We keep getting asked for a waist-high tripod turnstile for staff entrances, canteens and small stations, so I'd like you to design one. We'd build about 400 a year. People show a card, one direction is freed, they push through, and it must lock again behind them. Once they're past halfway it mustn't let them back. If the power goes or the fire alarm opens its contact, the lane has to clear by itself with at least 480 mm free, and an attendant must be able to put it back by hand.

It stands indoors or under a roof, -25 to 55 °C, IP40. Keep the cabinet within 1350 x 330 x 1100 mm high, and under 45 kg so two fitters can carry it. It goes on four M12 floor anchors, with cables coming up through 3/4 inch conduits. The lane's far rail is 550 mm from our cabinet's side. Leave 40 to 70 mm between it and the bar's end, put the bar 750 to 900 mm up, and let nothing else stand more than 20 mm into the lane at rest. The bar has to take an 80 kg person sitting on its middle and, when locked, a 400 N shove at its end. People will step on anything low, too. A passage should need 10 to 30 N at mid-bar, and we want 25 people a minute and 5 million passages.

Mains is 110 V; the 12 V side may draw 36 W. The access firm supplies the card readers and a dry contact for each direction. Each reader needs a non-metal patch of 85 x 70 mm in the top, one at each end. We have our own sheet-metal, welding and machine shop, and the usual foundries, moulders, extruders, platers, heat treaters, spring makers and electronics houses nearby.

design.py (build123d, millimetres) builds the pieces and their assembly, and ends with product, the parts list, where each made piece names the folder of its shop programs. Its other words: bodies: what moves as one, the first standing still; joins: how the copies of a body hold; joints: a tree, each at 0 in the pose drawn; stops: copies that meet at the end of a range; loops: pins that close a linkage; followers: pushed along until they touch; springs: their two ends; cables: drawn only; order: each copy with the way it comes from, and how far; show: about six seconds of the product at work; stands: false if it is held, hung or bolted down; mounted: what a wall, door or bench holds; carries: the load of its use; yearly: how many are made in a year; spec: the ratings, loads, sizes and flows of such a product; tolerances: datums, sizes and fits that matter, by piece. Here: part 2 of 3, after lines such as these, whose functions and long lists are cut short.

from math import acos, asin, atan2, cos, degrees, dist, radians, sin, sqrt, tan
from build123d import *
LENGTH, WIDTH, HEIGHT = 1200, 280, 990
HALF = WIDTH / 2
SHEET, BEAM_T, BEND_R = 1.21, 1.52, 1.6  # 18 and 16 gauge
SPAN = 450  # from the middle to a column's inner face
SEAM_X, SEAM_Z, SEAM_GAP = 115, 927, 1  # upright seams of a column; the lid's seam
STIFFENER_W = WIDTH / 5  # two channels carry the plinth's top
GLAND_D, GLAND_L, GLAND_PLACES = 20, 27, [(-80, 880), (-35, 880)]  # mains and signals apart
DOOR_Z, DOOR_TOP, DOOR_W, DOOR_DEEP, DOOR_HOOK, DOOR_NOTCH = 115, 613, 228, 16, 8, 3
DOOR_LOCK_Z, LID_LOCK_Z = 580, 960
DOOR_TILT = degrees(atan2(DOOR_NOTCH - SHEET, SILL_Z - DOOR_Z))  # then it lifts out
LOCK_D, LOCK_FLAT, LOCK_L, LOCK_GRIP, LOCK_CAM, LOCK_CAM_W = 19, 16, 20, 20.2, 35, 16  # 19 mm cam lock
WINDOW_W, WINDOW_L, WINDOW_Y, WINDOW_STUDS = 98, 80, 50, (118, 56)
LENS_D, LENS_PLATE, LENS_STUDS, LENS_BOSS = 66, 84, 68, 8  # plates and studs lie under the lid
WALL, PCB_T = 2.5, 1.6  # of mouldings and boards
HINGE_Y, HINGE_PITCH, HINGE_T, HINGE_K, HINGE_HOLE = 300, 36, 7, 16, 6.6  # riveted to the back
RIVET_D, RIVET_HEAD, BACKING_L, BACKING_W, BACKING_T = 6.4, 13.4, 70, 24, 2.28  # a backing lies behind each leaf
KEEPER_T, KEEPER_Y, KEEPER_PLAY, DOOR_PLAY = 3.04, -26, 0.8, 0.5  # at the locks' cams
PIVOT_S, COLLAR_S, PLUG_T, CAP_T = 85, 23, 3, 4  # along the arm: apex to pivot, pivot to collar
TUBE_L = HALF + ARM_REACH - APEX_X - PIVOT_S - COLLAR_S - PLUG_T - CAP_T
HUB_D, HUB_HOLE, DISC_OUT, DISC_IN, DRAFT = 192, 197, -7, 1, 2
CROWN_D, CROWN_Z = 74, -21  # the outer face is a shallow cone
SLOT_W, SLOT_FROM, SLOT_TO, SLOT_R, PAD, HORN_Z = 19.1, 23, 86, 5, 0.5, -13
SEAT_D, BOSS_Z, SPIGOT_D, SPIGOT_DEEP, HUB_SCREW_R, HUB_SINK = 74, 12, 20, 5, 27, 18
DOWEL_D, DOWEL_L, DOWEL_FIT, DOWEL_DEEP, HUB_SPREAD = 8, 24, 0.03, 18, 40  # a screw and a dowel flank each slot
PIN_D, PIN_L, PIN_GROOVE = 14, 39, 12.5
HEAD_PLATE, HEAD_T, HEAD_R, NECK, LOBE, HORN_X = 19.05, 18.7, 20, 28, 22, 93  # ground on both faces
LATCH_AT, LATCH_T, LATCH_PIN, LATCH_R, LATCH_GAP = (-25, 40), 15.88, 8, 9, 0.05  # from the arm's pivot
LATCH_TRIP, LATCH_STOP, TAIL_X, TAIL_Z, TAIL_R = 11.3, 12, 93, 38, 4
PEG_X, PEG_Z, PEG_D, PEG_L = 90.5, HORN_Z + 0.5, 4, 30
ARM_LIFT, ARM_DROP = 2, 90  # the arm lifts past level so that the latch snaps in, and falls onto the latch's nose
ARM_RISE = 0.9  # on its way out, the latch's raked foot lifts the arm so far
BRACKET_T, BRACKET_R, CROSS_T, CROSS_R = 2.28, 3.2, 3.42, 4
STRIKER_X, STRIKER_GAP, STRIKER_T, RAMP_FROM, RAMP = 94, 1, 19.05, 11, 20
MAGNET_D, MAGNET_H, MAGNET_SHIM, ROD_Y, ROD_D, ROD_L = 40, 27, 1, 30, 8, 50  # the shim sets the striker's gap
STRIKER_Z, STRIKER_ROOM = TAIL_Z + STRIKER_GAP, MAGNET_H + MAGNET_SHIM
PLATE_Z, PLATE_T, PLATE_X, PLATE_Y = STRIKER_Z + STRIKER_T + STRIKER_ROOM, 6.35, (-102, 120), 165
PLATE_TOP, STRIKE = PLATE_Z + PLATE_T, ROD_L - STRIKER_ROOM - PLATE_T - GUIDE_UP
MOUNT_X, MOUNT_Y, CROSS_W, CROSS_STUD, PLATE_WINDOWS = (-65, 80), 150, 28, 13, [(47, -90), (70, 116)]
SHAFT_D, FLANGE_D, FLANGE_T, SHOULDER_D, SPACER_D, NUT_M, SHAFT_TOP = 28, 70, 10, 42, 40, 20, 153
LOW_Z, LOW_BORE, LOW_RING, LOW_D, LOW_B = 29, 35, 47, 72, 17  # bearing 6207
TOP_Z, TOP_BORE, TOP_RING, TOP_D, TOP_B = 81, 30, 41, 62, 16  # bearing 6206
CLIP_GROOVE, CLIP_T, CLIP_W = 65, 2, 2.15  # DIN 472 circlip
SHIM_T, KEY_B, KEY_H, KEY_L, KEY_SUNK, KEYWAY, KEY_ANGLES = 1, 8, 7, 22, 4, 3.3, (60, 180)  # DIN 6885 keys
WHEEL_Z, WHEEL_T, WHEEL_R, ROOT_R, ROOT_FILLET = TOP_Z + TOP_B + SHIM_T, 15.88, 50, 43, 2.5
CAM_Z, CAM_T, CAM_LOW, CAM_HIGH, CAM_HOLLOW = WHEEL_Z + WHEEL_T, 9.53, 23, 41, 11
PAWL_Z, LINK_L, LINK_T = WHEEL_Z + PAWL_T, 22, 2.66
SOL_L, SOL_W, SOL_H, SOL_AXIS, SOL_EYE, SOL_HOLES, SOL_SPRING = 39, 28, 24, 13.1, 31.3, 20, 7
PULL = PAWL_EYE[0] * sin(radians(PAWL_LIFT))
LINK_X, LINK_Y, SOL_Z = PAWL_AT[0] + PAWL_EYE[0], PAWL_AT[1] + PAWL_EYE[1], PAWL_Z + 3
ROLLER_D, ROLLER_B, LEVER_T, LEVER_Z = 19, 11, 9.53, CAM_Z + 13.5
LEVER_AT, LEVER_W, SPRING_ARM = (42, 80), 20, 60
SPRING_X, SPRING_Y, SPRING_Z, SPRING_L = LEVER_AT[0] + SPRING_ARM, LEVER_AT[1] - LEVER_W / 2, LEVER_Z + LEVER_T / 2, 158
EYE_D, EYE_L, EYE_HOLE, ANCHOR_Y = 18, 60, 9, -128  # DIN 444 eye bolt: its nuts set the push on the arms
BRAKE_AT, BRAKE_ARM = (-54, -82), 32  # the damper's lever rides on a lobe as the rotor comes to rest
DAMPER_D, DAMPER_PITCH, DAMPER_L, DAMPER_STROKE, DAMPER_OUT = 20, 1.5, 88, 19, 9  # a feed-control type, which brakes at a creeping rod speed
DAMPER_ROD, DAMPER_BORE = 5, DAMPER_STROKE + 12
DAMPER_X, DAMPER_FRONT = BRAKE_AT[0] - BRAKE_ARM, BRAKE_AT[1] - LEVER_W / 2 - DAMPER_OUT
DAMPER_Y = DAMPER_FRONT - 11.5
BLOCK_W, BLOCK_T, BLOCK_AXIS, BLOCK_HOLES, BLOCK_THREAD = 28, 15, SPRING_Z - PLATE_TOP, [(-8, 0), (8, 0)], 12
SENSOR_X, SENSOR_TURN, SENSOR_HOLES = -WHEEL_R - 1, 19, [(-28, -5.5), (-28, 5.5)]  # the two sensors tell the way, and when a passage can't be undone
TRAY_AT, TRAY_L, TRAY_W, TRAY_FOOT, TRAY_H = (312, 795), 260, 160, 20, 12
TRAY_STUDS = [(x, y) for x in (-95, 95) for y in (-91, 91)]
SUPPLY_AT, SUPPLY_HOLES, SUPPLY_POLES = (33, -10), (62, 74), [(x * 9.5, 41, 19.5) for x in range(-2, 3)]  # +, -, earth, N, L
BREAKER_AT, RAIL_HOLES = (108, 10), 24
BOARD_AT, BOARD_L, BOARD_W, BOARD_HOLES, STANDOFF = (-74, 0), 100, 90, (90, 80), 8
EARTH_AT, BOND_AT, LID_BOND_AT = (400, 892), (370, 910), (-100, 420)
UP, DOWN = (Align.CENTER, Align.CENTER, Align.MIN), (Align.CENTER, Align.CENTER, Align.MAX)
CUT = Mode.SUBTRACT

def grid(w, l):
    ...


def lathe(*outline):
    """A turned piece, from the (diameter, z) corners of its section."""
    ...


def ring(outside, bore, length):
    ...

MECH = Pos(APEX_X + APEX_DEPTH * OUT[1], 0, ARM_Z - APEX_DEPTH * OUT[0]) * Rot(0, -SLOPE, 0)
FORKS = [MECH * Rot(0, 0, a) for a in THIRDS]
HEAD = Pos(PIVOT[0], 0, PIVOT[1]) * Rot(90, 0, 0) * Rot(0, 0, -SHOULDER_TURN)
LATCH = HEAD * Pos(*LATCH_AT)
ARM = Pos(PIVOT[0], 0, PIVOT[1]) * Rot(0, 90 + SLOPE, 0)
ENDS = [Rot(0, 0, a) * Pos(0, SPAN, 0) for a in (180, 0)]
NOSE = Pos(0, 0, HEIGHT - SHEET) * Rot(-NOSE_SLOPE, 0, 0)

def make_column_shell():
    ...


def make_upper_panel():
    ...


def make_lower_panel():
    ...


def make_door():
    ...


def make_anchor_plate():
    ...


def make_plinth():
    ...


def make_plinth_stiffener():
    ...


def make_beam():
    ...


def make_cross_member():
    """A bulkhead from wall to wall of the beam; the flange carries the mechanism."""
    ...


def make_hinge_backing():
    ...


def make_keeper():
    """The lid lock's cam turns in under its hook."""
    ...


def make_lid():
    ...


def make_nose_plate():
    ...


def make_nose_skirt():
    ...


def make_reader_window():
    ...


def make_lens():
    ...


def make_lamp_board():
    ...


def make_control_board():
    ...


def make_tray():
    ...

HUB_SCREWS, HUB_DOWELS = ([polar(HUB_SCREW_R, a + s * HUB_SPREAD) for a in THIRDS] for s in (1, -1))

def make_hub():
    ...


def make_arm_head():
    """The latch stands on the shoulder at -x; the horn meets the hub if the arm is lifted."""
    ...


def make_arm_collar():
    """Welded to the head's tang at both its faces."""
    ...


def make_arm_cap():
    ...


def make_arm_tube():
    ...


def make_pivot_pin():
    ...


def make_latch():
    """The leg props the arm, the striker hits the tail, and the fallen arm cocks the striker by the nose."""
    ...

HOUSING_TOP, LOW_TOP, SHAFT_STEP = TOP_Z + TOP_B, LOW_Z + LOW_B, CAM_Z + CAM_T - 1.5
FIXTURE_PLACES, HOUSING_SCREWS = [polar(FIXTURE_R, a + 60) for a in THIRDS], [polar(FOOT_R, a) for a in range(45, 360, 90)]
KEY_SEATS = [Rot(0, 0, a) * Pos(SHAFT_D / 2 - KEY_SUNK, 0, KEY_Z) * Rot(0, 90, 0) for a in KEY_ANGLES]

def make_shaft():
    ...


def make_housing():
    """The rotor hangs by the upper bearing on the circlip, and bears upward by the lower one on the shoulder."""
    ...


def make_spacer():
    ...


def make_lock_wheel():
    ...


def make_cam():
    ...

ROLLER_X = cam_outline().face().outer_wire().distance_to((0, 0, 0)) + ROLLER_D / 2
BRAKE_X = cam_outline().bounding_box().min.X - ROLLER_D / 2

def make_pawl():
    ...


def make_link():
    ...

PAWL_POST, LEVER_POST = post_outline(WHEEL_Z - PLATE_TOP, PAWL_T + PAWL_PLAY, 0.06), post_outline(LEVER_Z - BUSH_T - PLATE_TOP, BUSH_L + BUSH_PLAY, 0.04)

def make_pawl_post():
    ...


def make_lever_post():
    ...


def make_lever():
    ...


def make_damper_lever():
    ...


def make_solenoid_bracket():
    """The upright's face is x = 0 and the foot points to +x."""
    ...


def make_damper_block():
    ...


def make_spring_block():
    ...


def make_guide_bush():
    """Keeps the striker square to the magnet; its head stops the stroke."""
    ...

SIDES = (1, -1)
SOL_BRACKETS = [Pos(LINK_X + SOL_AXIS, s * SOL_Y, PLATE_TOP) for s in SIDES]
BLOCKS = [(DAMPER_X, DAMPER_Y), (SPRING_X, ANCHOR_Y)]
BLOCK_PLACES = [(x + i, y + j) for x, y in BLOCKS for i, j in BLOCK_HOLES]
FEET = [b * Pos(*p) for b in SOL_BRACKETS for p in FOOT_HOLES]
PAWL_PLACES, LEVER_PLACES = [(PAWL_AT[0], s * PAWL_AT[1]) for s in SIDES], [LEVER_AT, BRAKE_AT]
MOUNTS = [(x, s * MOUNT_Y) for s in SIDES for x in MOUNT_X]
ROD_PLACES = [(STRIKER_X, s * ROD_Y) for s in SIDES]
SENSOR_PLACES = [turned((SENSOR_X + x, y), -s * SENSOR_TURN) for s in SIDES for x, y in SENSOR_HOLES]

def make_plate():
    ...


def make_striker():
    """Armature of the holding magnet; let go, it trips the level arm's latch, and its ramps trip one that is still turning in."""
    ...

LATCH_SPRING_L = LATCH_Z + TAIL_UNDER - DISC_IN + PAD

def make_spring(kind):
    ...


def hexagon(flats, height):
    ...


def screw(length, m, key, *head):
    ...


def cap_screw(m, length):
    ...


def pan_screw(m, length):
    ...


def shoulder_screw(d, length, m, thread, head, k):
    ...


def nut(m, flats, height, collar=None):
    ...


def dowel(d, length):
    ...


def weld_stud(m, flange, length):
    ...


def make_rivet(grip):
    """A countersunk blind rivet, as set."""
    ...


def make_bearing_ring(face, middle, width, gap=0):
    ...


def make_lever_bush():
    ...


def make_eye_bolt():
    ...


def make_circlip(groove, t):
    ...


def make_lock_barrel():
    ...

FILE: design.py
def make_lock_plug():
    with BuildPart() as plug:
        with Locations((0, 0, 2.5)):
            Cylinder(6.5, LOCK_GRIP + 2.5, align=DOWN)
            Box(2.3, 7.8, 33, mode=CUT)  # keyway
        with BuildSketch(Plane.XY.offset(-LOCK_GRIP)) as cam:
            Circle(LOCK_CAM_W / 2)
            Rectangle(LOCK_CAM, LOCK_CAM_W, align=(Align.MIN, Align.CENTER))
            fillet(cam.vertices().group_by(Axis.X)[-1], 3)
        extrude(amount=-2)
        with Locations((0, 0, -LOCK_GRIP - 5.5)):
            add(hexagon(8, 3.5))
    return plug.part


def make_lock_nut():
    with BuildPart() as lock_nut:
        with Locations((0, 0, -5)):
            add(nut(LOCK_D + 0.1, 22, 3))
    return lock_nut.part


def make_spring_pin():
    with BuildPart() as pin:
        add(lathe((1.8, 0), (2.4, 0), (3, -0.6), (3, -9.4), (2.4, -10), (1.8, -10)))
        Box(0.36, 3, 20, align=(Align.CENTER, Align.MAX, Align.CENTER), mode=CUT)
    return pin.part


def make_hinge_leaf(side, low, high):
    with BuildPart() as leaf:
        with Locations((side * 19.15, 0, 0)):
            Box(21.7, 60, HINGE_T, align=UP)
        with Locations((side * 4.2, (low + high) / 2, 0)):
            Box(8.4, high - low, HINGE_T, align=UP)
        with Locations(Location((0, (low + high) / 2, HINGE_K / 2), (90, 0, 0))):
            Cylinder(HINGE_K / 2, high - low)
            Cylinder(4.02, high - low, mode=CUT)
        if side < 0:
            with Locations(Location((0, 0, HINGE_K / 2), (90, 0, 0))):
                Cylinder(4, 59)  # the pin
                with Locations((0, 0, -(low + high) / 2)):
                    Cylinder(5, high - low)
        with Locations(*[(side * HINGE_PITCH / 2, s * HINGE_PITCH / 2, HINGE_T) for s in SIDES]):
            CounterSinkHole(HINGE_HOLE / 2, RIVET_HEAD / 2, counter_sink_angle=120)
    return leaf.part


def make_solenoid():
    """Frame and coil; the base is z = 0 and the plunger comes out at +x."""
    with BuildPart() as frame:
        Box(SOL_L, SOL_W, SOL_H, align=UP)
        with Locations((0, 0, 1.6)):
            Box(SOL_L - 3.2, SOL_W, SOL_H, align=UP, mode=CUT)
        with Locations(*[(s * SOL_HOLES / 2, 0) for s in SIDES]):
            Hole(1.5)
        with Locations(Location((-0.2 * SOL_L, 0, SOL_AXIS), (0, 90, 0))):
            with Locations((0, 0, 0.2 * SOL_L)):
                Cylinder(10.5, SOL_L - 3.2)
            Cylinder(5.1, SOL_L, align=UP, mode=CUT)
            Hole(1.6)
    return frame.part


def make_plunger():
    clip, core = SOL_L / 2 + SOL_SPRING, -0.2 * SOL_L
    body = lathe((0, -30.5), (3, -30.5), (3, core), (10, core), (10, clip), (13.2, clip), (13.2, clip + 0.6), (10, clip + 0.6), (10, clip + 9), (0, clip + 9))
    with BuildPart() as plunger:
        with Locations(Location((0, 0, SOL_AXIS), (0, 90, 0))):
            add(body)
        with Locations((clip + 9, 0, SOL_AXIS)):
            Box(16, 3, 10, mode=CUT)  # slot for the link
        with Locations(Location((SOL_EYE, 0, SOL_AXIS), (90, 0, 0))):
            Hole(1.5)
    return plunger.part


def make_sensor():
    with BuildPart() as sensor:
        Box(36, 18, 18, align=(Align.MAX, Align.CENTER, Align.MIN))
        with Locations(*SENSOR_HOLES):
            Hole(1.6)
    return sensor.part


def make_supply():
    with BuildPart() as supply:
        Box(82, 99, 30, align=UP)
        with Locations((0, 49.5, 17)):  # the step that carries the terminals
            Box(82, 34, 30, align=UP, mode=CUT)
        with Locations(*SUPPLY_POLES):
            Cylinder(3.3, 2.5, align=DOWN)
        with Locations(*grid(*SUPPLY_HOLES)):
            Cylinder(1.5, 2, align=UP, mode=CUT)
    return supply.part


def make_terminal_cover():
    """Clips over the supply's screws; the leads pass under its lip."""
    with BuildPart() as cover:
        with BuildSketch(Plane.YZ):
            Polygon((32.5, 29.5), (32.5, 28.3), (48.3, 28.3), (48.3, 24), (49.5, 24), (49.5, 29.5), align=None)
        extrude(amount=25, both=True)
        with Locations(*[(s * 24.4, 41, 17) for s in SIDES]):
            Box(1.2, 17, 12, align=UP)
    return cover.part


def make_rail():
    """35 mm top-hat rail, EN 60715."""
    with BuildPart() as rail:
        with BuildSketch(Plane.YZ):
            Polygon((0, 0), (13.5, 0), (13.5, 6.5), (17.5, 6.5), (17.5, 7.5), (12.5, 7.5), (12.5, 1), (0, 1), align=None)
            mirror(about=Plane.YZ)
        extrude(amount=20, both=True)
        with Locations(*[(s * RAIL_HOLES / 2, 0) for s in SIDES]):
            Hole(2.25)
    return rail.part


def make_breaker():
    with BuildPart() as breaker:
        with BuildSketch(Plane.YZ):
            Polygon((0, 7.5), (17.5, 7.5), (17.5, 6.5), (16.9, 6.5), (17.5, 3), (41, 3), (41, 51), (22.5, 51), (22.5, 71), (0, 71), align=None)
            mirror(about=Plane.YZ)
        extrude(amount=18, both=True)
        with Locations((0, 6, 71)):
            Box(30, 7, 8, align=UP)  # toggle
    return breaker.part


def make_gland():
    with BuildPart() as gland:
        add(lathe((13, -8), (GLAND_D, -8), (GLAND_D, 12), (25, 12), (25, 22), (17, GLAND_L), (9, GLAND_L), (9, 14), (13, 14)))
        add(nut(13, 25, 6.5))
    return gland.part


def make_cable_clip():
    with BuildPart() as clip:
        Box(19, 19, 2, align=UP)
        Box(10, 6, 9, align=UP)
        with Locations((0, 0, 2)):
            Box(7, 6, 5.5, align=UP, mode=CUT)
    return clip.part


def make_ring_terminal():
    with BuildPart() as terminal:
        Cylinder(4.25, 0.8, align=UP)
        Box(8, 3.4, 0.8, align=(Align.MIN, Align.CENTER, Align.MIN))
        with Locations(Location((7.8, 0, 2), (0, 90, 0))):
            Cylinder(2.45, 10.5, align=UP)
        Hole(2.15)
    return terminal.part


# ---- Places
def facing(origin, z, x):
    return Location(Plane(origin, x_dir=x, z_dir=z))


def at(frame, x=0, y=0, z=0):
    return list((frame * Pos(x, y, z)).position)


def way(frame, x=0, y=0, z=1):
    return list((frame * Pos(x, y, z)).position - frame.position)


FLIP = Rot(180, 0, 0)
LOCKS = [facing((HALF, 0, LID_LOCK_Z), (1, 0, 0), (0, -1, 0))] + [e * facing((0, 0, DOOR_LOCK_Z), (0, -1, 0), (0, 0, 1)) for e in ENDS]
HINGES = [facing((-HALF, s * HINGE_Y, SEAM_Z), (-1, 0, 0), (0, 0, 1)) for s in SIDES]
LEAVES = [(h * Pos(s * HINGE_PITCH / 2, 0), t + BACKING_T) for s, t in ((-1, BEAM_T), (1, SHEET)) for h in HINGES]  # each with the depth to its backing's far face
HINGE_HOLES = [(p * Pos(0, s * HINGE_PITCH / 2), t) for p, t in LEAVES for s in SIDES]
WINDOWS, LENS = [e * NOSE * Pos(0, WINDOW_Y) for e in ENDS], Pos(0, 0, HEIGHT - SHEET)
LAMP = LENS * Pos(0, 0, -LENS_BOSS - PCB_T)
LABEL, LABELS = (120, 40, 0.2), [facing((HALF, s * 150, (SEAM_Z + HEIGHT) / 2), (1, 0, 0), (0, 1, 0)) for s in SIDES]  # they warn that the bar can drop
TRAY = facing((BEAM_T - HALF, *TRAY_AT), (1, 0, 0), (0, 1, 0))
SUPPLY, BREAKER = TRAY * Pos(*SUPPLY_AT, TRAY_H), TRAY * Pos(*BREAKER_AT, TRAY_H)
BOARD = TRAY * Pos(*BOARD_AT, TRAY_H - SHEET + STANDOFF)
GLANDS = [e * facing((x, 2 * SHEET, z), (0, 1, 0), (1, 0, 0)) for e in ENDS for x, z in GLAND_PLACES]
CABLE_CLIPS = [facing((BEAM_T - HALF, 150, 895), (1, 0, 0), (0, 0, 1)), facing((-100, 60, HEIGHT - SHEET), (0, 0, -1), (1, 0, 0)),  # either side of the lid's hinge
               MECH * Pos(-90, 85, PLATE_TOP), MECH * Pos(70, 75, PLATE_Z) * FLIP, MECH * Pos(-90, -60, PLATE_TOP)]  # they keep the leads off the rotor
EARTH = facing((HALF - BEAM_T, *EARTH_AT), (-1, 0, 0), (0, 0, -1))  # for the incoming earth alone
BOND, LID_BOND = facing((BEAM_T - HALF, *BOND_AT), (1, 0, 0), (0, -1, 0)), facing((*LID_BOND_AT, HEIGHT - SHEET), (0, 0, -1), (0, -1, 0))
EARTH_RINGS = [p * Pos(0, 0, 1) for p in (EARTH, BOND, BOND * Location((0, 0, 0.8), 180), LID_BOND)]
STUDS = [(w * Pos(*p) * FLIP, WALL) for w in WINDOWS for p in grid(*WINDOW_STUDS)]  # each with what its nut clamps
STUDS += [(LENS * Pos(*p) * FLIP, LENS_BOSS + PCB_T) for p in grid(LENS_STUDS, LENS_STUDS)]
STUDS += [(LID_BOND, 1.8), *[(TRAY * Pos(*p), SHEET) for p in TRAY_STUDS], (EARTH, 1.8), (BOND, 2.6)]
SOLENOIDS = [MECH * b * facing((0, 0, SOL_Z - PLATE_TOP), (-1, 0, 0), (0, -s, 0)) for b, s in zip(SOL_BRACKETS, SIDES)]
PAWLS = [MECH * Pos(*PAWL_PLACES[0], WHEEL_Z), MECH * Pos(*PAWL_PLACES[1], PAWL_Z) * FLIP]

SENSORS = [MECH * Rot(0, 0, -s * SENSOR_TURN) * Pos(SENSOR_X, 0, PLATE_TOP) for s in SIDES]
DAMPER = MECH * facing((DAMPER_X, DAMPER_FRONT, SPRING_Z), (0, 1, 0), (1, 0, 0))
LEVERS, ROLLERS = [MECH * Pos(*LEVER_AT, LEVER_Z), MECH * Pos(*BRAKE_AT, LEVER_Z) * Rot(0, 0, 180)], [MECH * Pos(x, 0, LEVER_Z) for x in (ROLLER_X, BRAKE_X)]
STRIKER, MAGNET = MECH * Pos(STRIKER_X, 0, STRIKER_Z), MECH * Pos(STRIKER_X, 0, PLATE_Z - MAGNET_SHIM)
CENTRING, ANCHOR = (MECH * facing((SPRING_X, y, SPRING_Z), (0, -1, 0), (1, 0, 0)) for y in (SPRING_Y, ANCHOR_Y))
POST_TOPS = [(p, PAWL_POST[-1][1]) for p in PAWL_PLACES] + [(p, LEVER_POST[-1][1]) for p in LEVER_PLACES]

if __name__ == "__main__":
    shell, upper, lower, door, anchor = make_column_shell(), make_upper_panel(), make_lower_panel(), make_door(), make_anchor_plate()
    cross, nose, skirt, window = make_cross_member(), make_nose_plate(), make_nose_skirt(), make_reader_window()

    head, collar, tube, cap, pin, latch = make_arm_head(), make_arm_collar(), make_arm_tube(), make_arm_cap(), make_pivot_pin(), make_latch()
    pawl, link, bracket, solenoid, plunger = make_pawl(), make_link(), make_solenoid_bracket(), make_solenoid(), make_plunger()
    barrel, plug = make_lock_barrel(), make_lock_plug()
    small_nut, large_nut = nut(4, 7, 4.6, (10, 0.8, 0)), nut(8, 13, 8, (17.9, 1.2, 0))
    stiffener, guide, sensor = make_plinth_stiffener(), make_guide_bush(), make_sensor()
    roller_stud = lathe((0, -ROLLER_B - 1), (12, -ROLLER_B - 1), (12, -ROLLER_B), (9, -ROLLER_B), (9, -0.5), (13, -0.5), (13, 0), (8, 0), (8, 20), (0, 20))
    assembly = Compound(children=[
        *[e * shell for e in ENDS],  # Column shell
        *[e * upper for e in ENDS],  # Upper panel
        *[e * Pos(0, 2 * SHEET, 0) * Rot(90, 0, 0) * lower for e in ENDS],  # Lower panel
        *[e * anchor for e in ENDS],  # Anchor plate
        *[e * door for e in ENDS],  # Door
        make_plinth(),  # Plinth-1
        *[Pos(s * STIFFENER_W, 0, 0) * stiffener for s in SIDES],  # Plinth stiffener
        make_beam(),  # Beam-1
        *[MECH * Pos(0, s * MOUNT_Y - CROSS_STUD, 0) * cross for s in SIDES],  # Cross member
        Pos(0, KEEPER_Y + KEEPER_T / 2, 0) * Rot(90, 0, 0) * make_keeper(),  # Keeper-1
        make_lid(),  # Lid-1
        *[e * NOSE * nose for e in ENDS],  # Nose plate
        *[e * skirt for e in ENDS],  # Nose skirt
        *[w * window for w in WINDOWS],  # Reader window
        LENS * make_lens(),  # Indicator lens-1
        LAMP * make_lamp_board(),  # Lamp board-1
        *[p * Box(*LABEL, align=UP) for p in LABELS],  # Warning label
        *[p * barrel for p in LOCKS],  # Lock barrel
        *[p * plug for p in LOCKS],  # Lock plug
        *[p * Pos(0, 0, 2 - SHEET) * make_lock_nut() for p in LOCKS],  # Lock nut
        *[h * make_hinge_leaf(-1, -30, 7.2) for h in HINGES],  # Fixed leaf
        *[h * make_hinge_leaf(1, 7.4, 30) for h in HINGES],  # Moving leaf
        *[p * Pos(0, 0, -t) * make_hinge_backing() for p, t in LEAVES],  # Hinge backing
        *[p * Pos(0, 0, HINGE_T) * make_rivet(HINGE_T + t) for p, t in HINGE_HOLES[:4]],  # Beam rivet
        *[p * Pos(0, 0, HINGE_T) * make_rivet(HINGE_T + t) for p, t in HINGE_HOLES[4:]],  # Lid rivet
        *[p * weld_stud(4, 5.5, 16) for p, t in STUDS],  # Small stud
        *[p * Pos(0, 0, t) * small_nut for p, t in STUDS],  # Stud nut
        *[MECH * Pos(*p, PLATE_Z) * weld_stud(8, 9, 20) for p in MOUNTS],  # Mounting stud
        *[MECH * Pos(*p, PLATE_TOP) * large_nut for p in MOUNTS],  # Mounting nut
        *[p * make_gland() for p in GLANDS],  # Cable gland
        *[p * Pos(0, 0, -SHEET - 6) * nut(GLAND_D, 26, 6) for p in GLANDS],  # Gland nut
        MECH * make_hub(),  # Hub-1
        *[MECH * Pos(*p, CROWN_Z) * FLIP * screw(45, 8, 5, (8, -4.96), (17.92, 0)) for p in HUB_SCREWS],  # Hub screw, thread lock
        *[MECH * Pos(*p, BOSS_Z + FLANGE_T - DOWEL_L) * dowel(DOWEL_D, DOWEL_L) for p in HUB_DOWELS],  # Hub dowel
        *[f * HEAD * Pos(0, 0, -HEAD_T / 2) * head for f in FORKS],  # Arm head
        *[f * ARM * Pos(0, 0, COLLAR_S + PLUG_T) * collar for f in FORKS],  # Arm collar
        *[f * ARM * Pos(0, 0, COLLAR_S + PLUG_T) * tube for f in FORKS],  # Arm tube
        *[f * ARM * Pos(0, 0, COLLAR_S + PLUG_T + TUBE_L) * FLIP * cap for f in FORKS],  # Arm cap
        *[f * HEAD * pin for f in FORKS],  # Pivot pin
        *[f * ARM * Rot(0, 90, 0) * Pos(0, 0, PIN_GROOVE / 2 + 8) * screw(8, 5, 2.5, (5, 0)) for f in FORKS],  # Set screw, thread lock
        *[f * LATCH * Pos(0, 0, -LATCH_T / 2) * latch for f in FORKS],  # Latch
        *[f * LATCH * Pos(0, 0, -20) * dowel(LATCH_PIN, 40) for f in FORKS],  # Latch pin
        *[f * Pos(PEG_X, 0, PEG_Z) * dowel(PEG_D, PEG_L) for f in FORKS],  # Spring peg
        *[f * Pos(PEG_X, 0, DISC_IN - PAD) * make_spring("latch") for f in FORKS],  # Latch spring
        MECH * Pos(0, 0, PLATE_Z) * make_plate(),  # Mechanism plate-1
        MECH * make_housing(),  # Bearing housing-1
        *[MECH * Pos(*p, PLATE_TOP) * screw(16, 8, 5, (8, 0), (14, 0), (14, 0.7), (12.7, 1.8), (6, 4.4)) for p in HOUSING_SCREWS],  # Housing screw, thread lock
        MECH * Pos(0, 0, LOW_Z) * make_bearing_ring(LOW_D, LOW_RING, LOW_B, 0.04),  # Lower outer ring-1
        MECH * Pos(0, 0, LOW_Z) * make_bearing_ring(LOW_BORE, LOW_RING, LOW_B),  # Lower inner ring-1
        MECH * Pos(0, 0, TOP_Z) * make_bearing_ring(TOP_D, TOP_RING, TOP_B, 0.04),  # Upper outer ring-1
        MECH * Pos(0, 0, TOP_Z) * make_bearing_ring(TOP_BORE, TOP_RING, TOP_B),  # Upper inner ring-1
        MECH * Pos(0, 0, TOP_Z - CLIP_T) * make_circlip(CLIP_GROOVE, CLIP_T),  # Upper circlip-1
        MECH * make_shaft(),  # Shaft-1
        MECH * Pos(0, 0, LOW_TOP) * make_spacer(),  # Spacer-1
        MECH * Pos(0, 0, HOUSING_TOP) * ring(SPACER_D, SHAFT_D + 0.1, SHIM_T),  # Shim-1
        *[MECH * seat * Box(KEY_L, KEY_B, KEY_H, align=UP) for seat in KEY_SEATS],  # Key
        MECH * Pos(0, 0, WHEEL_Z) * make_lock_wheel(),  # Lock wheel-1
        MECH * Pos(0, 0, CAM_Z) * make_cam(),  # Centring cam-1
        MECH * Pos(0, 0, CAM_Z + CAM_T) * ring(37, 21, 3),  # Shaft washer-1
        MECH * Pos(0, 0, CAM_Z + CAM_T + 3) * nut(NUT_M, 30, 18, (28, 6, 18)),  # Shaft nut-1
        *[MECH * Pos(*p, PLATE_TOP) * make_pawl_post() for p in PAWL_PLACES],  # Pawl post
        *[MECH * Pos(*p, PLATE_TOP) * make_lever_post() for p in LEVER_PLACES],  # Lever post
        *[MECH * Pos(*p, PLATE_TOP + h) * ring(24, 8.4, 2) for p, h in POST_TOPS],  # Post washer
        *[MECH * Pos(*p, PLATE_TOP + h + 2) * cap_screw(8, 40) for p, h in POST_TOPS[:2]],  # Pawl bolt
        *[MECH * Pos(*p, PLATE_TOP + h + 2) * cap_screw(8, 65) for p, h in POST_TOPS[2:]],  # Lever bolt
        *[MECH * Pos(*p, PLATE_Z) * FLIP * large_nut for p, h in POST_TOPS],  # Post nut
        *[p * pawl for p in PAWLS],  # Pawl
        *[MECH * Pos(LINK_X, s * LINK_Y, SOL_Z - LINK_T / 2) * Rot(0, 0, 90 * s) * link for s in SIDES],  # Link
        *[MECH * Pos(LINK_X, s * LINK_Y, PAWL_Z) * shoulder_screw(5, 6, 4, 8, 9, 4) for s in SIDES],  # Link screw, thread lock
        *[MECH * Pos(LINK_X, s * (LINK_Y + LINK_L), SOL_Z + 5) * make_spring_pin() for s in SIDES],  # Link pin
        *[MECH * b * bracket for b in SOL_BRACKETS],  # Solenoid bracket
        *[p * solenoid for p in SOLENOIDS],  # Solenoid
        *[p * Pos(PULL, 0, 0) * plunger for p in SOLENOIDS],  # Plunger
        *[p * Pos(SOL_L / 2, 0, SOL_AXIS) * Rot(0, 90, 0) * ring(11.8, 10.6, SOL_SPRING + PULL) for p in SOLENOIDS],  # Plunger spring
        *[p * Pos(s * SOL_HOLES / 2, 0, -BRACKET_T) * FLIP * pan_screw(3, 4) for p in SOLENOIDS for s in SIDES],  # Solenoid screw, thread lock
        *[MECH * f * Pos(0, 0, BRACKET_T) * pan_screw(4, 8) for f in FEET],  # Bracket screw, thread lock
        LEVERS[0] * make_lever(),  # Follower lever-1
        LEVERS[1] * make_damper_lever(),  # Damper lever-1
        *[p * make_lever_bush() for p in LEVERS],  # Lever bush
        *[p * roller_stud for p in ROLLERS],  # Roller stud
        *[p * Pos(0, 0, -ROLLER_B) * ring(ROLLER_D, 9.04, ROLLER_B - 0.55) for p in ROLLERS],  # Roller
        *[p * Pos(0, 0, LEVER_T) * large_nut for p in ROLLERS],  # Roller nut
        CENTRING * make_spring("centring"),  # Centring spring-1
        CENTRING * Pos(0, 0, SPRING_L + EYE_D / 2) * make_eye_bolt(),  # Eye bolt-1
        *[ANCHOR * side * Pos(0, 0, BLOCK_T / 2) * large_nut for side in (FLIP, Pos())],  # Eye nut
        MECH * Pos(*BLOCKS[1], PLATE_TOP) * make_spring_block(),  # Spring block-1
        MECH * Pos(*BLOCKS[0], PLATE_TOP) * make_damper_block(),  # Damper block-1
        *[MECH * Pos(*p, PLATE_Z) * FLIP * cap_screw(6, 16) for p in BLOCK_PLACES],  # Block screw, thread lock
        DAMPER * lathe((0, -DAMPER_L), (DAMPER_D, -DAMPER_L), (DAMPER_D, 0), (DAMPER_ROD + 0.05, 0), (DAMPER_ROD + 0.05, -DAMPER_BORE), (0, -DAMPER_BORE)),  # Damper-1
        DAMPER * Pos(0, 0, DAMPER_OUT) * lathe((0, 1 - DAMPER_OUT - DAMPER_BORE), (DAMPER_ROD, 1 - DAMPER_OUT - DAMPER_BORE), (DAMPER_ROD, -6), (10, -6), (10, -2), (6, 0), (0, 0)),  # Damper rod-1
        DAMPER * make_spring("damper"),  # Damper spring-1
        DAMPER * Pos(0, 0, DAMPER_Y - DAMPER_FRONT - BLOCK_T / 2) * FLIP * nut(DAMPER_D, 30, 10),  # Damper nut-1
        *[p * sensor for p in SENSORS],  # Sensor
        *[MECH * Pos(*p, PLATE_TOP + 18) * cap_screw(3, 25) for p in SENSOR_PLACES],  # Sensor screw
        MAGNET * lathe((0, -MAGNET_H), (MAGNET_D, -MAGNET_H), (MAGNET_D, 0), (5, 0), (5, -8), (0, -8)),  # Holding magnet-1
        MAGNET * ring(15, 5.3, MAGNET_SHIM),  # Magnet shim-1
        MECH * Pos(STRIKER_X, 0, PLATE_TOP) * cap_screw(5, 14),  # Magnet screw, thread lock-1
        STRIKER * make_striker(),  # Striker-1
        *[MECH * Pos(*p, PLATE_Z - STRIKER_ROOM) * shoulder_screw(ROD_D, ROD_L, 6, 11, 13, 5.5) for p in ROD_PLACES],  # Guide rod, thread lock
        *[MECH * Pos(*p, PLATE_TOP) * guide for p in ROD_PLACES],  # Guide bush
        *[MECH * Pos(*p, PLATE_Z - STRIKER_ROOM) * make_spring("striker") for p in ROD_PLACES],  # Striker spring
        TRAY * make_tray(),  # Tray-1
        SUPPLY * make_supply(),  # Power supply-1
        SUPPLY * make_terminal_cover(),  # Terminal cover-1
        *[SUPPLY * Pos(*p, -SHEET) * FLIP * pan_screw(3, 3) for p in grid(*SUPPLY_HOLES)],  # Supply screw
        BREAKER * make_rail(),  # Rail-1
        *[BREAKER * Pos(s * RAIL_HOLES / 2, 0, 1) * pan_screw(4, 8) for s in SIDES],  # Rail screw
        *[BREAKER * Pos(s * RAIL_HOLES / 2, 0, -SHEET) * FLIP * small_nut for s in SIDES],  # Rail nut
        BREAKER * make_breaker(),  # Breaker-1
        *[BOARD * Pos(*p, -STANDOFF) * ring(4.2, 3, STANDOFF) for p in grid(*BOARD_HOLES)],  # Standoff
        BOARD * make_control_board(),  # Control board-1
        *[BOARD * Pos(*p, PCB_T) * pan_screw(3, 6) for p in grid(*BOARD_HOLES)],  # Board screw

        *[p * make_cable_clip() for p in CABLE_CLIPS],  # Cable clip
        *[p * make_ring_terminal() for p in EARTH_RINGS],  # Earth terminal
    ])


# ---- Product
def copies(name, *numbers):
    return [f"{name}-{n}" for n in numbers]


def each(name, count):
    return copies(name, *range(1, count + 1))


def made(name, material, finish):
    return {name: {"folder": name.lower().replace(" ", "_"), "material": material, "finish": finish}}


def bought(name, material, finish, grams, *threads, **more):
    threads = [{"male": male, "d": d, "pitch": pitch, "from": [x, y, a], "to": [x, y, b]} for male, d, pitch, x, y, a, b in threads]
    return {"bought": name, "material": material, "finish": finish, "grams": grams, "threads": threads, **more}


def put(names, frame=None, z=1, travel=60):
    """A step of assembly: from +z or -z of a frame."""
    return {"put": [names] if isinstance(names, str) else names, "from": way(frame or Pos(), z=z), "travel": travel}


def turning(name, on, frame, axis=(0, 0, 1), **more):
    return {"name": name, "type": "hinge", "on": on, "moves": name, "at": at(frame), "axis": way(frame, *axis), **more}

def sliding(name, frame, axis, stroke, **more):
    return {"name": name, "type": "slide", "on": "frame", "moves": name, "at": at(frame), "axis": way(frame, *axis), "range": [0, stroke], **more}


def coil(copy, first, second, frame, length):
    return {"copy": copy, "from": [first, at(frame)], "to": [second, at(frame, z=length)]}


INOX, MILD, C45, CASE_STEEL = "stainless steel 304", "mild steel S235", "steel C45", "case-hardening steel 16MnCr5"
S355, ALLOY_STEEL = "structural steel S355", "alloy steel 42CrMo4"  # the bar is bought quenched and tempered
ZINC, BLACK = "zinc steel", "blackened steel"
SOLENOID, CAM_LOCK = "open-frame pull solenoid 12 V 12 W, 39 x 28 x 24, stroke 10, with return spring", "cam lock 19 x 20, cam 35, 2 keys, keyed alike"
HINGE, ROLLER_UNIT = "torque hinge 60 x 60, left, 5 N m both ways", "stud track roller 19 x 11, M8"
SHOCK, GLAND_UNIT = "adjustable low-speed oil damper (feed control) M20 x 1.5, stroke 19, 25 to 1750 N, with return spring", "nylon cable gland M20 x 1.5 with locknut"
LOW_BEARING, TOP_BEARING = "sealed ball bearing 6207-2RS, 35 x 72 x 17, C0 15.3 kN", "sealed ball bearing 6206-2RS, 30 x 62 x 16, C0 11.2 kN"
SUPPLY_UNIT = "switching power supply 85-264 V to 12 V 50 W, fused, metal case 99 x 82 x 30, with terminal cover"
RIVET = bought("countersunk blind rivet 6.4 x 20, stainless A2, grip 9 to 13", INOX, "stainless steel", 6, set=True)
SMALL_NUT = bought("serrated flange nut M4, class 8, zinc plated", "steel, class 8", ZINC, 1.5, (False, 4, 0.7, 0, 0, 0, 4.6))
LARGE_NUT = bought("serrated flange nut M8, class 8, zinc plated, DIN 6923", "steel, class 8", ZINC, 7.9, (False, 8, 1.25, 0, 0, 0, 8))
PIECES = {}
for name in ("Column shell", "Upper panel", "Lower panel", "Anchor plate", "Door", "Plinth", "Plinth stiffener", "Beam", "Cross member", "Hinge backing", "Keeper", "Lid", "Nose plate", "Nose skirt"):
    PIECES |= made(name, INOX, "brushed stainless steel")
for name in ("Arm collar", "Arm tube", "Arm cap"):
    PIECES |= made(name, INOX, "polished stainless steel")
for name in ("Follower lever", "Damper lever", "Link", "Solenoid bracket", "Damper block", "Spring block", "Striker"):
    PIECES |= made(name, MILD, ZINC)
for name in ("Lock wheel", "Centring cam", "Latch"):
    PIECES |= made(name, CASE_STEEL, BLACK)
for name in ("Pawl", "Lever post", "Spacer"):
    PIECES |= made(name, C45, BLACK)
for name in ("Latch spring", "Striker spring", "Centring spring", "Damper spring"):
    PIECES |= made(name, "spring steel", "steel")
for row in (("Shaft", ALLOY_STEEL, BLACK), ("Pawl post", ALLOY_STEEL, BLACK), ("Pivot pin", ALLOY_STEEL, ZINC), ("Mechanism plate", S355, ZINC),
            ("Arm head", S355, BLACK),  # welded to its collar with 309L filler, then coated in black zinc flake
            ("Bearing housing", "aluminium 6061-T6", "aluminium"), ("Guide bush", "phosphor bronze", "bronze"),
            ("Hub", "aluminium A356", "aluminium"),  # A356-T6
            ("Reader window", "ABS", "black plastic"), ("Indicator lens", "PC", "clear"), ("Tray", "galvanised steel DX51D", ZINC), ("Control board", "FR4", "green"), ("Lamp board", "FR4", "red")):
    PIECES |= made(*row)
PIECES |= {name: {"bought": size} for name, size in {
    "Hub screw, thread lock": "ISO10642 M8x45", "Set screw, thread lock": "ISO4026 M5x8", "Block screw, thread lock": "ISO4762 M6x16", "Spring peg": "ISO2338 4x30", "Housing screw, thread lock": "ISO7380 M8x16",
    "Shaft washer": "ISO7089 M20", "Shaft nut": "ISO7040 M20", "Pawl bolt": "ISO4762 M8x40", "Lever bolt": "ISO4762 M8x65", "Solenoid screw, thread lock": "ISO7045 M3x4",
    "Bracket screw, thread lock": "ISO7045 M4x8", "Damper nut": "ISO4035 M20x1.5", "Sensor screw": "ISO4762 M3x25", "Magnet screw, thread lock": "ISO4762 M5x14", "Supply screw": "ISO7045 M3x3",
    "Rail screw": "ISO7045 M4x8", "Standoff": "STANDOFF M3x8", "Board screw": "ISO7045 M3x6"}.items()}
PIECES |= {
    "Beam rivet": RIVET, "Lid rivet": RIVET,
    "Lower outer ring": bought(LOW_BEARING, "bearing steel 100Cr6", "steel", 200), "Lower inner ring": bought(LOW_BEARING, "bearing steel 100Cr6", "steel", 90),
    "Upper outer ring": bought(TOP_BEARING, "bearing steel 100Cr6", "steel", 135), "Upper inner ring": bought(TOP_BEARING, "bearing steel 100Cr6", "steel", 65),
    "Lock barrel": bought(CAM_LOCK, "zinc die-cast", "chrome", 20.8, (True, 19, 1, 0, 0, 0, -LOCK_L)),
    "Lock plug": bought(CAM_LOCK, "zinc die-cast, with a zinc steel cam", ZINC, 25.5),
    "Lock nut": bought(CAM_LOCK, ZINC, ZINC, 3.2, (False, 19, 1, 0, 0, -5, -2)),
    "Fixed leaf": bought(HINGE, "zinc die-cast", "black powder coated", 125),
    "Moving leaf": bought(HINGE, "zinc die-cast", "black powder coated", 83),
    "Small stud": bought("weld stud M4 x 16, ISO 13918 PT, stainless A2", INOX, "stainless steel", 1.4, (True, 4, 0.7, 0, 0, 2, 16)),
    "Mounting stud": bought("weld stud M8 x 20, ISO 13918 PT, stainless A2", INOX, "stainless steel", 7, (True, 8, 1.25, 0, 0, 2, 20)),
    "Stud nut": SMALL_NUT, "Rail nut": SMALL_NUT, "Mounting nut": LARGE_NUT, "Post nut": LARGE_NUT, "Roller nut": LARGE_NUT, "Eye nut": LARGE_NUT,
    "Cable gland": bought(GLAND_UNIT, "PA6", "grey plastic", 9, (True, 20, 1.5, 0, 0, 0, -8)),
    "Gland nut": bought(GLAND_UNIT, "PA6", "grey plastic", 2, (False, 20, 1.5, 0, 0, 0, 6)),
    "Cable clip": bought("self-adhesive cable clip 19 x 19", "PA6", "white plastic", 1),
    "Warning label": bought("self-adhesive printed polyester label 120 x 40 x 0.2", "PET", "yellow plastic", 1.3),
    "Upper circlip": bought("bore circlip DIN 472 62 x 2, groove 65 x 2.15", "spring steel", BLACK, 11, flexible=True),
    "Hub dowel": bought("hardened dowel pin 8 m6 x 24, steel, ISO 8734", "hardened steel, 60 HRC", "ground steel", 9.4),
    "Lever bush": bought("PTFE-lined wrapped bush ISO 3547, 14 x 16 x 12, flange 22 x 1", "mild steel strip with sintered bronze and PTFE lining", "tin-plated steel", 5.6),
    "Eye bolt": bought("eye bolt DIN 444 LB M8 x 60, threaded to the eye, 4.6, zinc plated", "mild steel", ZINC, 30, (True, 8, 1.25, 0, 0, 10, EYE_L)),
    "Latch pin": bought("hardened dowel pin 8 m6 x 40, steel, ISO 8734", "hardened steel, 60 HRC", "ground steel", 15.8),
    "Magnet shim": bought("large or penny washer ISO7093 M5, 15 x 1, zinc steel", "mild steel", ZINC, 1.2),
    "Shim": bought("shim washer DIN 988 28 x 40 x 1", "steel", "steel", 5),
    "Key": bought("square-ended parallel key DIN6885 B 8 x 7 x 22, steel C45", "steel C45", "bright steel", 9.7),
    "Post washer": bought("large or penny washer ISO7093 M8, 24 x 2, zinc steel", "mild steel", ZINC, 6.2),
    "Link screw, thread lock": bought("shoulder screw 5 x 6, M4, 12.9", "alloy steel 12.9", BLACK, 3.4, (True, 4, 0.7, 0, 0, -2, -8)),
    "Guide rod, thread lock": bought("shoulder screw 8 x 50, M6, ISO 7379, 12.9", "alloy steel 12.9", BLACK, 27, (True, 6, 1, 0, 0, -2.7, -11)),
    "Link pin": bought("slotted spring pin ISO 8752 3 x 10, heavy duty, 6.32 kN", "spring steel", "oiled spring steel", 0.3),
    "Solenoid": bought(SOLENOID, ZINC, ZINC, 95, *[(False, 3, 0.5, s * SOL_HOLES / 2, 0, 0, 1.6) for s in SIDES]),
    "Plunger": bought(SOLENOID, "nickel-plated steel", "steel", 27),
    "Plunger spring": bought(SOLENOID, "spring steel", "steel", 0.4, flexible=True),
    "Roller stud": bought(ROLLER_UNIT, "bearing steel 100Cr6", "steel", 15, (True, 8, 1.25, 0, 0, 9, 20)),
    "Roller": bought(ROLLER_UNIT, "bearing steel 100Cr6", "steel", 15),
    "Damper": bought(SHOCK, "steel", BLACK, 130, (True, DAMPER_D, DAMPER_PITCH, 0, 0, 0, -DAMPER_L)),
    "Damper rod": bought(SHOCK, "steel", "chrome", 8),
    "Sensor": bought("inductive proximity sensor 18 x 18 x 36, 12 V, NPN, 4 mm", "ABS", "blue plastic", 40),
    "Holding magnet": bought("holding electromagnet 40 x 27, 12 V 5.3 W, 550 N", "steel", ZINC, 210, (False, 5, 0.8, 0, 0, 0, -8)),
    "Power supply": bought(SUPPLY_UNIT, "aluminium", "aluminium", 230, *[(False, 3, 0.5, x, y, 0, 2) for x, y in grid(*SUPPLY_HOLES)]),
    "Terminal cover": bought(SUPPLY_UNIT, "PC", "clear", 2),
    "Rail": bought("DIN rail 35 x 7.5, 40 long", "steel", ZINC, 14),
    "Breaker": bought("two-pole miniature circuit breaker C2, 230 V, 36 wide", "PA6 V0", "white plastic", 200),
    "Earth terminal": bought("insulated ring terminal M4, for 2.5 mm2", "copper, tinned", "tin", 0.8)}

ARMS, ENDS_OF, HANDS = (1, 2, 3), (1, 2), {1: "left", 2: "right"}
LID_STUDS, TRAY_NUTS, EARTH_STUDS = range(1, 14), range(14, 18), (18, 19)
BODIES = {"frame": [],
          "rotor": ["Hub-1", "Shaft-1", "Lower inner ring-1", "Upper inner ring-1", "Spacer-1", "Shim-1", *each("Key", 2), "Lock wheel-1", "Centring cam-1", "Shaft washer-1", "Shaft nut-1",
                    *each("Hub screw, thread lock", 3), *each("Hub dowel", 3), *each("Latch pin", 3), *each("Spring peg", 3), *each("Latch spring", 3)],
          "lever": ["Follower lever-1", "Lever bush-1", "Roller stud-1", "Roller nut-1"], "roller": ["Roller-1"],
          "damper lever": ["Damper lever-1", "Lever bush-2", "Roller stud-2", "Roller nut-2"], "damper roller": ["Roller-2"], "damper": ["Damper rod-1"],
          "striker": ["Striker-1", *each("Guide rod, thread lock", 2)],
          "lid": ["Lid-1", *each("Warning label", 2), "Indicator lens-1", "Lamp board-1", "Cable clip-2", "Earth terminal-4", "Lock barrel-1", "Lock nut-1", *each("Nose plate", 2), *each("Nose skirt", 2), *each("Reader window", 2), *each("Moving leaf", 2),
                  *copies("Small stud", *LID_STUDS), *copies("Stud nut", *LID_STUDS), *copies("Hinge backing", 3, 4), *each("Lid rivet", 4)],
          "lid lock": ["Lock plug-1"]}
FREE = {"left plunger": -PULL, "right plunger": -PULL}
JOINTS = [turning("rotor", "frame", MECH, after=FREE),  # both pawls lift for free passage in an alarm
          turning("lever", "frame", LEVERS[0], range=[0, 12]), turning("roller", "lever", ROLLERS[0]),
          turning("damper lever", "frame", LEVERS[1], range=[-12, 0]), turning("damper roller", "damper lever", ROLLERS[1]),
          sliding("damper", DAMPER, (0, 0, 1), 0) | {"range": [-1, DAMPER_STROKE - 1]},  # set so that it never bottoms
          sliding("striker", STRIKER, (0, 0, -1), STRIKE, after={"arm 1": -ARM_RISE}, holds_by=["Holding magnet-1", "Striker-1"]),  # its springs lift the arm, through the latch
          turning("lid", "frame", HINGES[0] * Pos(0, 0, HINGE_K / 2), (0, -1, 0), range=[0, 180], after={"lid lock": 90}, holds_by=["Fixed leaf-1", "Moving leaf-1"]),
          turning("lid lock", "lid", LOCKS[0], range=[0, 90], holds_by=["Lock barrel-1", "Lock plug-1"])]
STOPS = [{"joint": "striker", "at": 0, "between": ["Striker-1", "Holding magnet-1"]}, {"joint": "striker", "at": STRIKE, "between": ["Guide rod, thread lock-1", "Guide bush-1"]},
         {"joint": "lid", "at": 0, "between": ["Lid-1", "Beam-1"]}]
COILS = [coil("Centring spring-1", "lever", "frame", CENTRING, SPRING_L), coil("Damper spring-1", "frame", "damper lever", DAMPER, DAMPER_OUT)]
COILS += [coil(f"Striker spring-{n}", "striker", "frame", MECH * Pos(*p, PLATE_Z - STRIKER_ROOM), STRIKER_ROOM) for n, p in zip(ENDS_OF, ROD_PLACES)]
JOINS = [["Plinth-1", f"Column shell-{n}", "weld"] for n in ENDS_OF] + [["Keeper-1", "Beam-1", "weld"]]  # TIG, ground and brushed
JOINS += [["Beam-1" if n not in LID_STUDS else "Lid-1" if n > 8 else f"Nose plate-{(n + 3) // 4}", c, "weld"] for n, c in enumerate(each("Small stud", len(STUDS)), 1)]  # capacitor discharge
JOINS += [[f"Mounting stud-{n}", f"Cross member-{(n + 1) // 2}", "weld"] for n in (1, 2, 3, 4)]
JOINS += [[f"Hinge backing-{n}", "Beam-1" if n < 3 else "Lid-1", "weld"] for n in (1, 2, 3, 4)]  # tacked
JOINS += [[c, "Plinth-1", "weld"] for c in each("Plinth stiffener", 2)]  # stitched from below
JOINS += [[f"{part} rivet-{n}", f"Hinge backing-{(n + first) // 2}", "stake"] for part, first in (("Beam", 1), ("Lid", 5)) for n in (1, 2, 3, 4)]
JOINS += [[c, "Tray-1", "press"] for c in each("Standoff", 4)] + [[c, "Mechanism plate-1", "press"] for c in each("Guide bush", 2)]
JOINS += [[c, "Shaft-1", "press"] for c in ("Lower inner ring-1", "Upper inner ring-1", *each("Hub dowel", 3))]
JOINS += [["Lever bush-1", "Follower lever-1", "press"], ["Lever bush-2", "Damper lever-1", "press"]]
JOINS += [[c, "Lid-1", "glue"] for c in each("Warning label", 2)]
JOINS += [["Breaker-1", "Rail-1", "snap"], *[[f"Cable clip-{n}", f"{part}-1", "glue"] for n, part in enumerate(("Beam", "Lid", *3 * ["Mechanism plate"]), 1)]]
LOOPS, LATCH_STEPS, ARM_STEPS, LOCK_STEPS = [], [], [], []
for n, s, solenoid_place, end in zip(ENDS_OF, SIDES, SOLENOIDS, ENDS):
    pawl_name, plunger_name, link_name = (f"{HANDS[n]} {part}" for part in ("pawl", "plunger", "link"))
    BODIES |= {pawl_name: [f"Pawl-{n}", f"Link screw, thread lock-{n}"], plunger_name: [f"Plunger-{n}", f"Link pin-{n}"], link_name: [f"Link-{n}"],
               f"door {n}": [f"Door-{n}", f"Lock barrel-{n + 1}", f"Lock nut-{n + 1}"], f"door lock {n}": [f"Lock plug-{n + 1}"]}
    JOINTS += [sliding(plunger_name, solenoid_place * Pos(0, 0, SOL_AXIS), (1, 0, 0), 0) | {"range": [-PULL, 0]},
               turning(link_name, plunger_name, MECH * Pos(LINK_X, s * (LINK_Y + LINK_L), SOL_Z)), turning(pawl_name, "frame", PAWLS[n - 1]),
               turning(f"door {n}", "frame", end * Pos(0, SHEET, DOOR_Z), (1, 0, 0), range=[0, DOOR_TILT], after={f"door lock {n}": 90}, lifts_off=True, holds_by=[f"Lock plug-{n + 1}", f"Upper panel-{n}"]),
               turning(f"door lock {n}", f"door {n}", LOCKS[n], range=[0, 90], holds_by=[f"Lock barrel-{n + 1}", f"Lock plug-{n + 1}"])]
    LOOPS += [{"between": [link_name, pawl_name], "at": at(MECH, LINK_X, s * LINK_Y, SOL_Z), "axis": way(MECH)}]
    STOPS += [{"joint": f"door {n}", "at": DOOR_TILT, "between": [f"Door-{n}", f"Lower panel-{n}"]},
              {"joint": plunger_name, "at": -PULL, "between": [f"Plunger-{n}", f"Solenoid-{n}"]}, {"joint": plunger_name, "at": 0, "between": [f"Pawl-{n}", "Lock wheel-1"]}]
    COILS += [coil(f"Plunger spring-{n}", "frame", plunger_name, solenoid_place * Pos(SOL_L / 2, 0, SOL_AXIS) * Rot(0, 90, 0), SOL_SPRING + PULL)]
    JOINS += [[f"{part}-{n}", f"Column shell-{n}", "weld"] for part in ("Upper panel", "Lower panel", "Anchor plate")]
    JOINS += [["Beam-1", f"{part}-{n}", "weld"] for part in ("Column shell", "Upper panel", "Cross member")]
    JOINS += [[f"Nose plate-{n}", "Lid-1", "weld"], [f"Nose skirt-{n}", "Lid-1", "weld"], [f"Nose plate-{n}", f"Nose skirt-{n}", "weld"], [f"Link pin-{n}", f"Plunger-{n}", "press"]]
    LOCK_STEPS += [{"group": f"solenoid {n}", "steps": [put([f"Solenoid-{n}", f"Plunger-{n}", f"Plunger spring-{n}"]), put(f"Solenoid bracket-{n}", solenoid_place, -1),
                                                        put(copies("Solenoid screw, thread lock", 2 * n - 1, 2 * n), solenoid_place, -1),
                                                        {"put": [f"Link-{n}"], "from": way(solenoid_place, 1, 0, 0), "travel": 20}, put(f"Link pin-{n}", MECH)]},
                   put(f"@solenoid {n}", MECH)]
for n, fork in zip(ARMS, FORKS):
    BODIES |= {f"arm {n}": [f"{part}-{n}" for part in ("Arm head", "Arm collar", "Arm tube", "Arm cap", "Pivot pin", "Set screw, thread lock")], f"latch {n}": [f"Latch-{n}"]}
    # To reset, the fallen arm is pressed 12 degrees on: it rocks its latch back and lays the striker on the magnet. The ranges end where that begins
    JOINTS += [turning(f"latch {n}", "rotor", fork * LATCH, (0, 0, -1), range=[0, LATCH_STOP], after={f"arm {n}": -ARM_RISE}),
               turning(f"arm {n}", "rotor", fork * HEAD, (0, 0, -1), range=[-ARM_LIFT, ARM_DROP], after={"striker": STRIKE} if n == 1 else {f"latch {n}": LATCH_TRIP}, holds_by=[f"Latch-{n}", f"Arm head-{n}"])]
    STOPS += [{"joint": f"latch {n}", "at": 0, "between": [f"Latch-{n}", f"Arm head-{n}"]}, {"joint": f"latch {n}", "at": LATCH_STOP, "between": [f"Latch-{n}", f"Spring peg-{n}"]},
              {"joint": f"arm {n}", "at": -ARM_LIFT, "between": [f"Arm head-{n}", "Hub-1"]}]
    COILS += [coil(f"Latch spring-{n}", "rotor", f"latch {n}", fork * Pos(PEG_X, 0, DISC_IN - PAD), LATCH_SPRING_L)]
    JOINS += [[f"Arm {a}-{n}", f"Arm {b}-{n}", "weld"] for a, b in (("head", "collar"), ("collar", "tube"), ("tube", "cap"))]
    JOINS += [[f"Latch pin-{n}", "Hub-1", "press"], [f"Spring peg-{n}", "Hub-1", "press"]]
    LATCH_STEPS += [put(f"Spring peg-{n}", MECH), put(f"Latch spring-{n}", MECH), put(f"Latch-{n}", MECH), put(f"Latch pin-{n}", fork * LATCH, travel=45)]
    ARM_STEPS += [{"group": f"arm {n}", "steps": [put(f"Arm head-{n}"), put(f"Arm collar-{n}", fork * ARM), put(f"Arm tube-{n}", fork * ARM), put(f"Arm cap-{n}", fork * ARM)]},
                  put(f"@arm {n}", MECH, -1), put(f"Pivot pin-{n}", fork * HEAD, travel=45), put(f"Set screw, thread lock-{n}", fork * ARM * Rot(0, 90, 0), travel=20)]


def lock_steps(n, place):
    return [put(f"Lock barrel-{n}", place), put(f"Lock nut-{n}", place, -1, 30)]


def inward(end):
    return end * Rot(-90, 0, 0)


def fit_studs(part, numbers):
    return [put(f"{part}-{n}", STUDS[n - 1][0], travel=20) for n in numbers]


def fit_lever(n, name):
    return [{"group": name, "steps": [put(f"{name}-1"), put(f"Lever bush-{n}", MECH, -1), put([f"Roller stud-{n}", f"Roller-{n}"], MECH, -1), put(f"Roller nut-{n}", MECH)]}, put(f"@{name}", MECH)]


def path(name, *moves):
    return {"put": [name], "path": list(moves)}


ORDER = [put("Beam-1"), *[put(c, inward(end), travel=SPAN) for c, end in zip(each("Cross member", 2), ENDS[::-1])], put(each("Mounting stud", 4), MECH, travel=20),
         put(copies("Hinge backing", 1, 2), HINGES[0], -1, 20), *fit_studs("Small stud", (*TRAY_NUTS, *EARTH_STUDS)), path("Keeper-1", [-20, 0, 0], [0, 0, 60])]
for n, end in zip(ENDS_OF, ENDS):
    ORDER += [{"group": f"column {n}", "steps": [put(f"Column shell-{n}"), put(f"Lower panel-{n}", z=-1, travel=140), put(f"Upper panel-{n}", travel=340), put(f"Anchor plate-{n}", z=-1)]},
              put(f"@column {n}", inward(end))]
ORDER += [put("Plinth-1", z=-1), put(each("Plinth stiffener", 2), z=-1), *[put(f"{part}-{n}", p, z, 20) for n, p in enumerate(GLANDS, 1) for part, z in (("Cable gland", 1), ("Gland nut", -1))]]
for n, end in zip(ENDS_OF, ENDS):  # tilted, a door's flanges clear the lintel, and it lifts off its hooks
    ORDER += [{"group": f"door {n}", "steps": [put(f"Door-{n}"), *lock_steps(n + 1, LOCKS[n])]},
              path(f"@door {n}", [0, 0, DOOR_HOOK + 1], way(end, 0, -40, 0)) | {"turn": {"at": at(end, 0, SHEET, DOOR_Z), "axis": way(end, 1, 0, 0), "angle": DOOR_TILT / 2}},
              path(f"Lock plug-{n + 1}", way(end, 0, 30, 0), [0, 0, 400])]

ORDER += [{"group": "mechanism", "steps": [
              put("Shaft-1"), put(each("Hub dowel", 3), MECH, -1), put(["Lower outer ring-1", "Lower inner ring-1"], MECH, travel=130), put("Spacer-1", MECH, travel=110), put("Bearing housing-1", MECH, travel=130),
              put("Upper circlip-1", MECH, travel=80), put(["Upper outer ring-1", "Upper inner ring-1"], MECH, travel=80),
              put("Mechanism plate-1", MECH, travel=80), put(each("Guide bush", 2), MECH), put(each("Housing screw, thread lock", 4), MECH), put("Shim-1", MECH),
              *[put(f"Key-{n}", MECH * seat, travel=20) for n, seat in enumerate(KEY_SEATS, 1)], *[put(f"{part}-1", MECH) for part in ("Lock wheel", "Centring cam", "Shaft washer", "Shaft nut")],
              put(each("Pawl post", 2) + each("Lever post", 2), MECH), put(each("Pawl", 2), MECH), *LOCK_STEPS, put(each("Link screw, thread lock", 2), MECH),
              put("Magnet shim-1", MECH, -1), put("Holding magnet-1", MECH, -1), put("Magnet screw, thread lock-1", MECH), put(each("Striker spring", 2), MECH, -1), put("Striker-1", MECH, -1), put(each("Guide rod, thread lock", 2), MECH),
              put(each("Bracket screw, thread lock", 4), MECH), *[put(f"Sensor-{n}", MECH) for n in ENDS_OF], put(each("Sensor screw", 4), MECH), put(copies("Cable clip", 3, 5), MECH), put("Cable clip-4", MECH, -1),
              put(copies("Post washer", 1, 2), MECH), put(each("Pawl bolt", 2), MECH), put(copies("Post nut", 1, 2), MECH, -1), *fit_lever(1, "Follower lever"), *fit_lever(2, "Damper lever"),
              put(copies("Post washer", 3, 4), MECH), put(each("Lever bolt", 2), MECH, travel=80), put(copies("Post nut", 3, 4), MECH, -1),
              put(["Damper block-1", "Spring block-1"], MECH), put(each("Block screw, thread lock", 4), MECH, -1), put("Damper spring-1", MECH), put(["Damper-1", "Damper rod-1"], DAMPER, -1, 40), put("Damper nut-1", DAMPER, -1, DAMPER_L),
              {"group": "anchor", "steps": [put("Eye bolt-1"), put("Eye nut-1", ANCHOR)]}, put("@anchor", ANCHOR, -1, 45), put("Eye nut-2", ANCHOR, travel=30), put("Centring spring-1", MECH)]},
          path("@mechanism", way(MECH, z=22), [4, 0, 0], [0, 0, 300]), *[path(c, way(MECH, z=60), [0, 0, 300]) for c in each("Mounting nut", 4)],
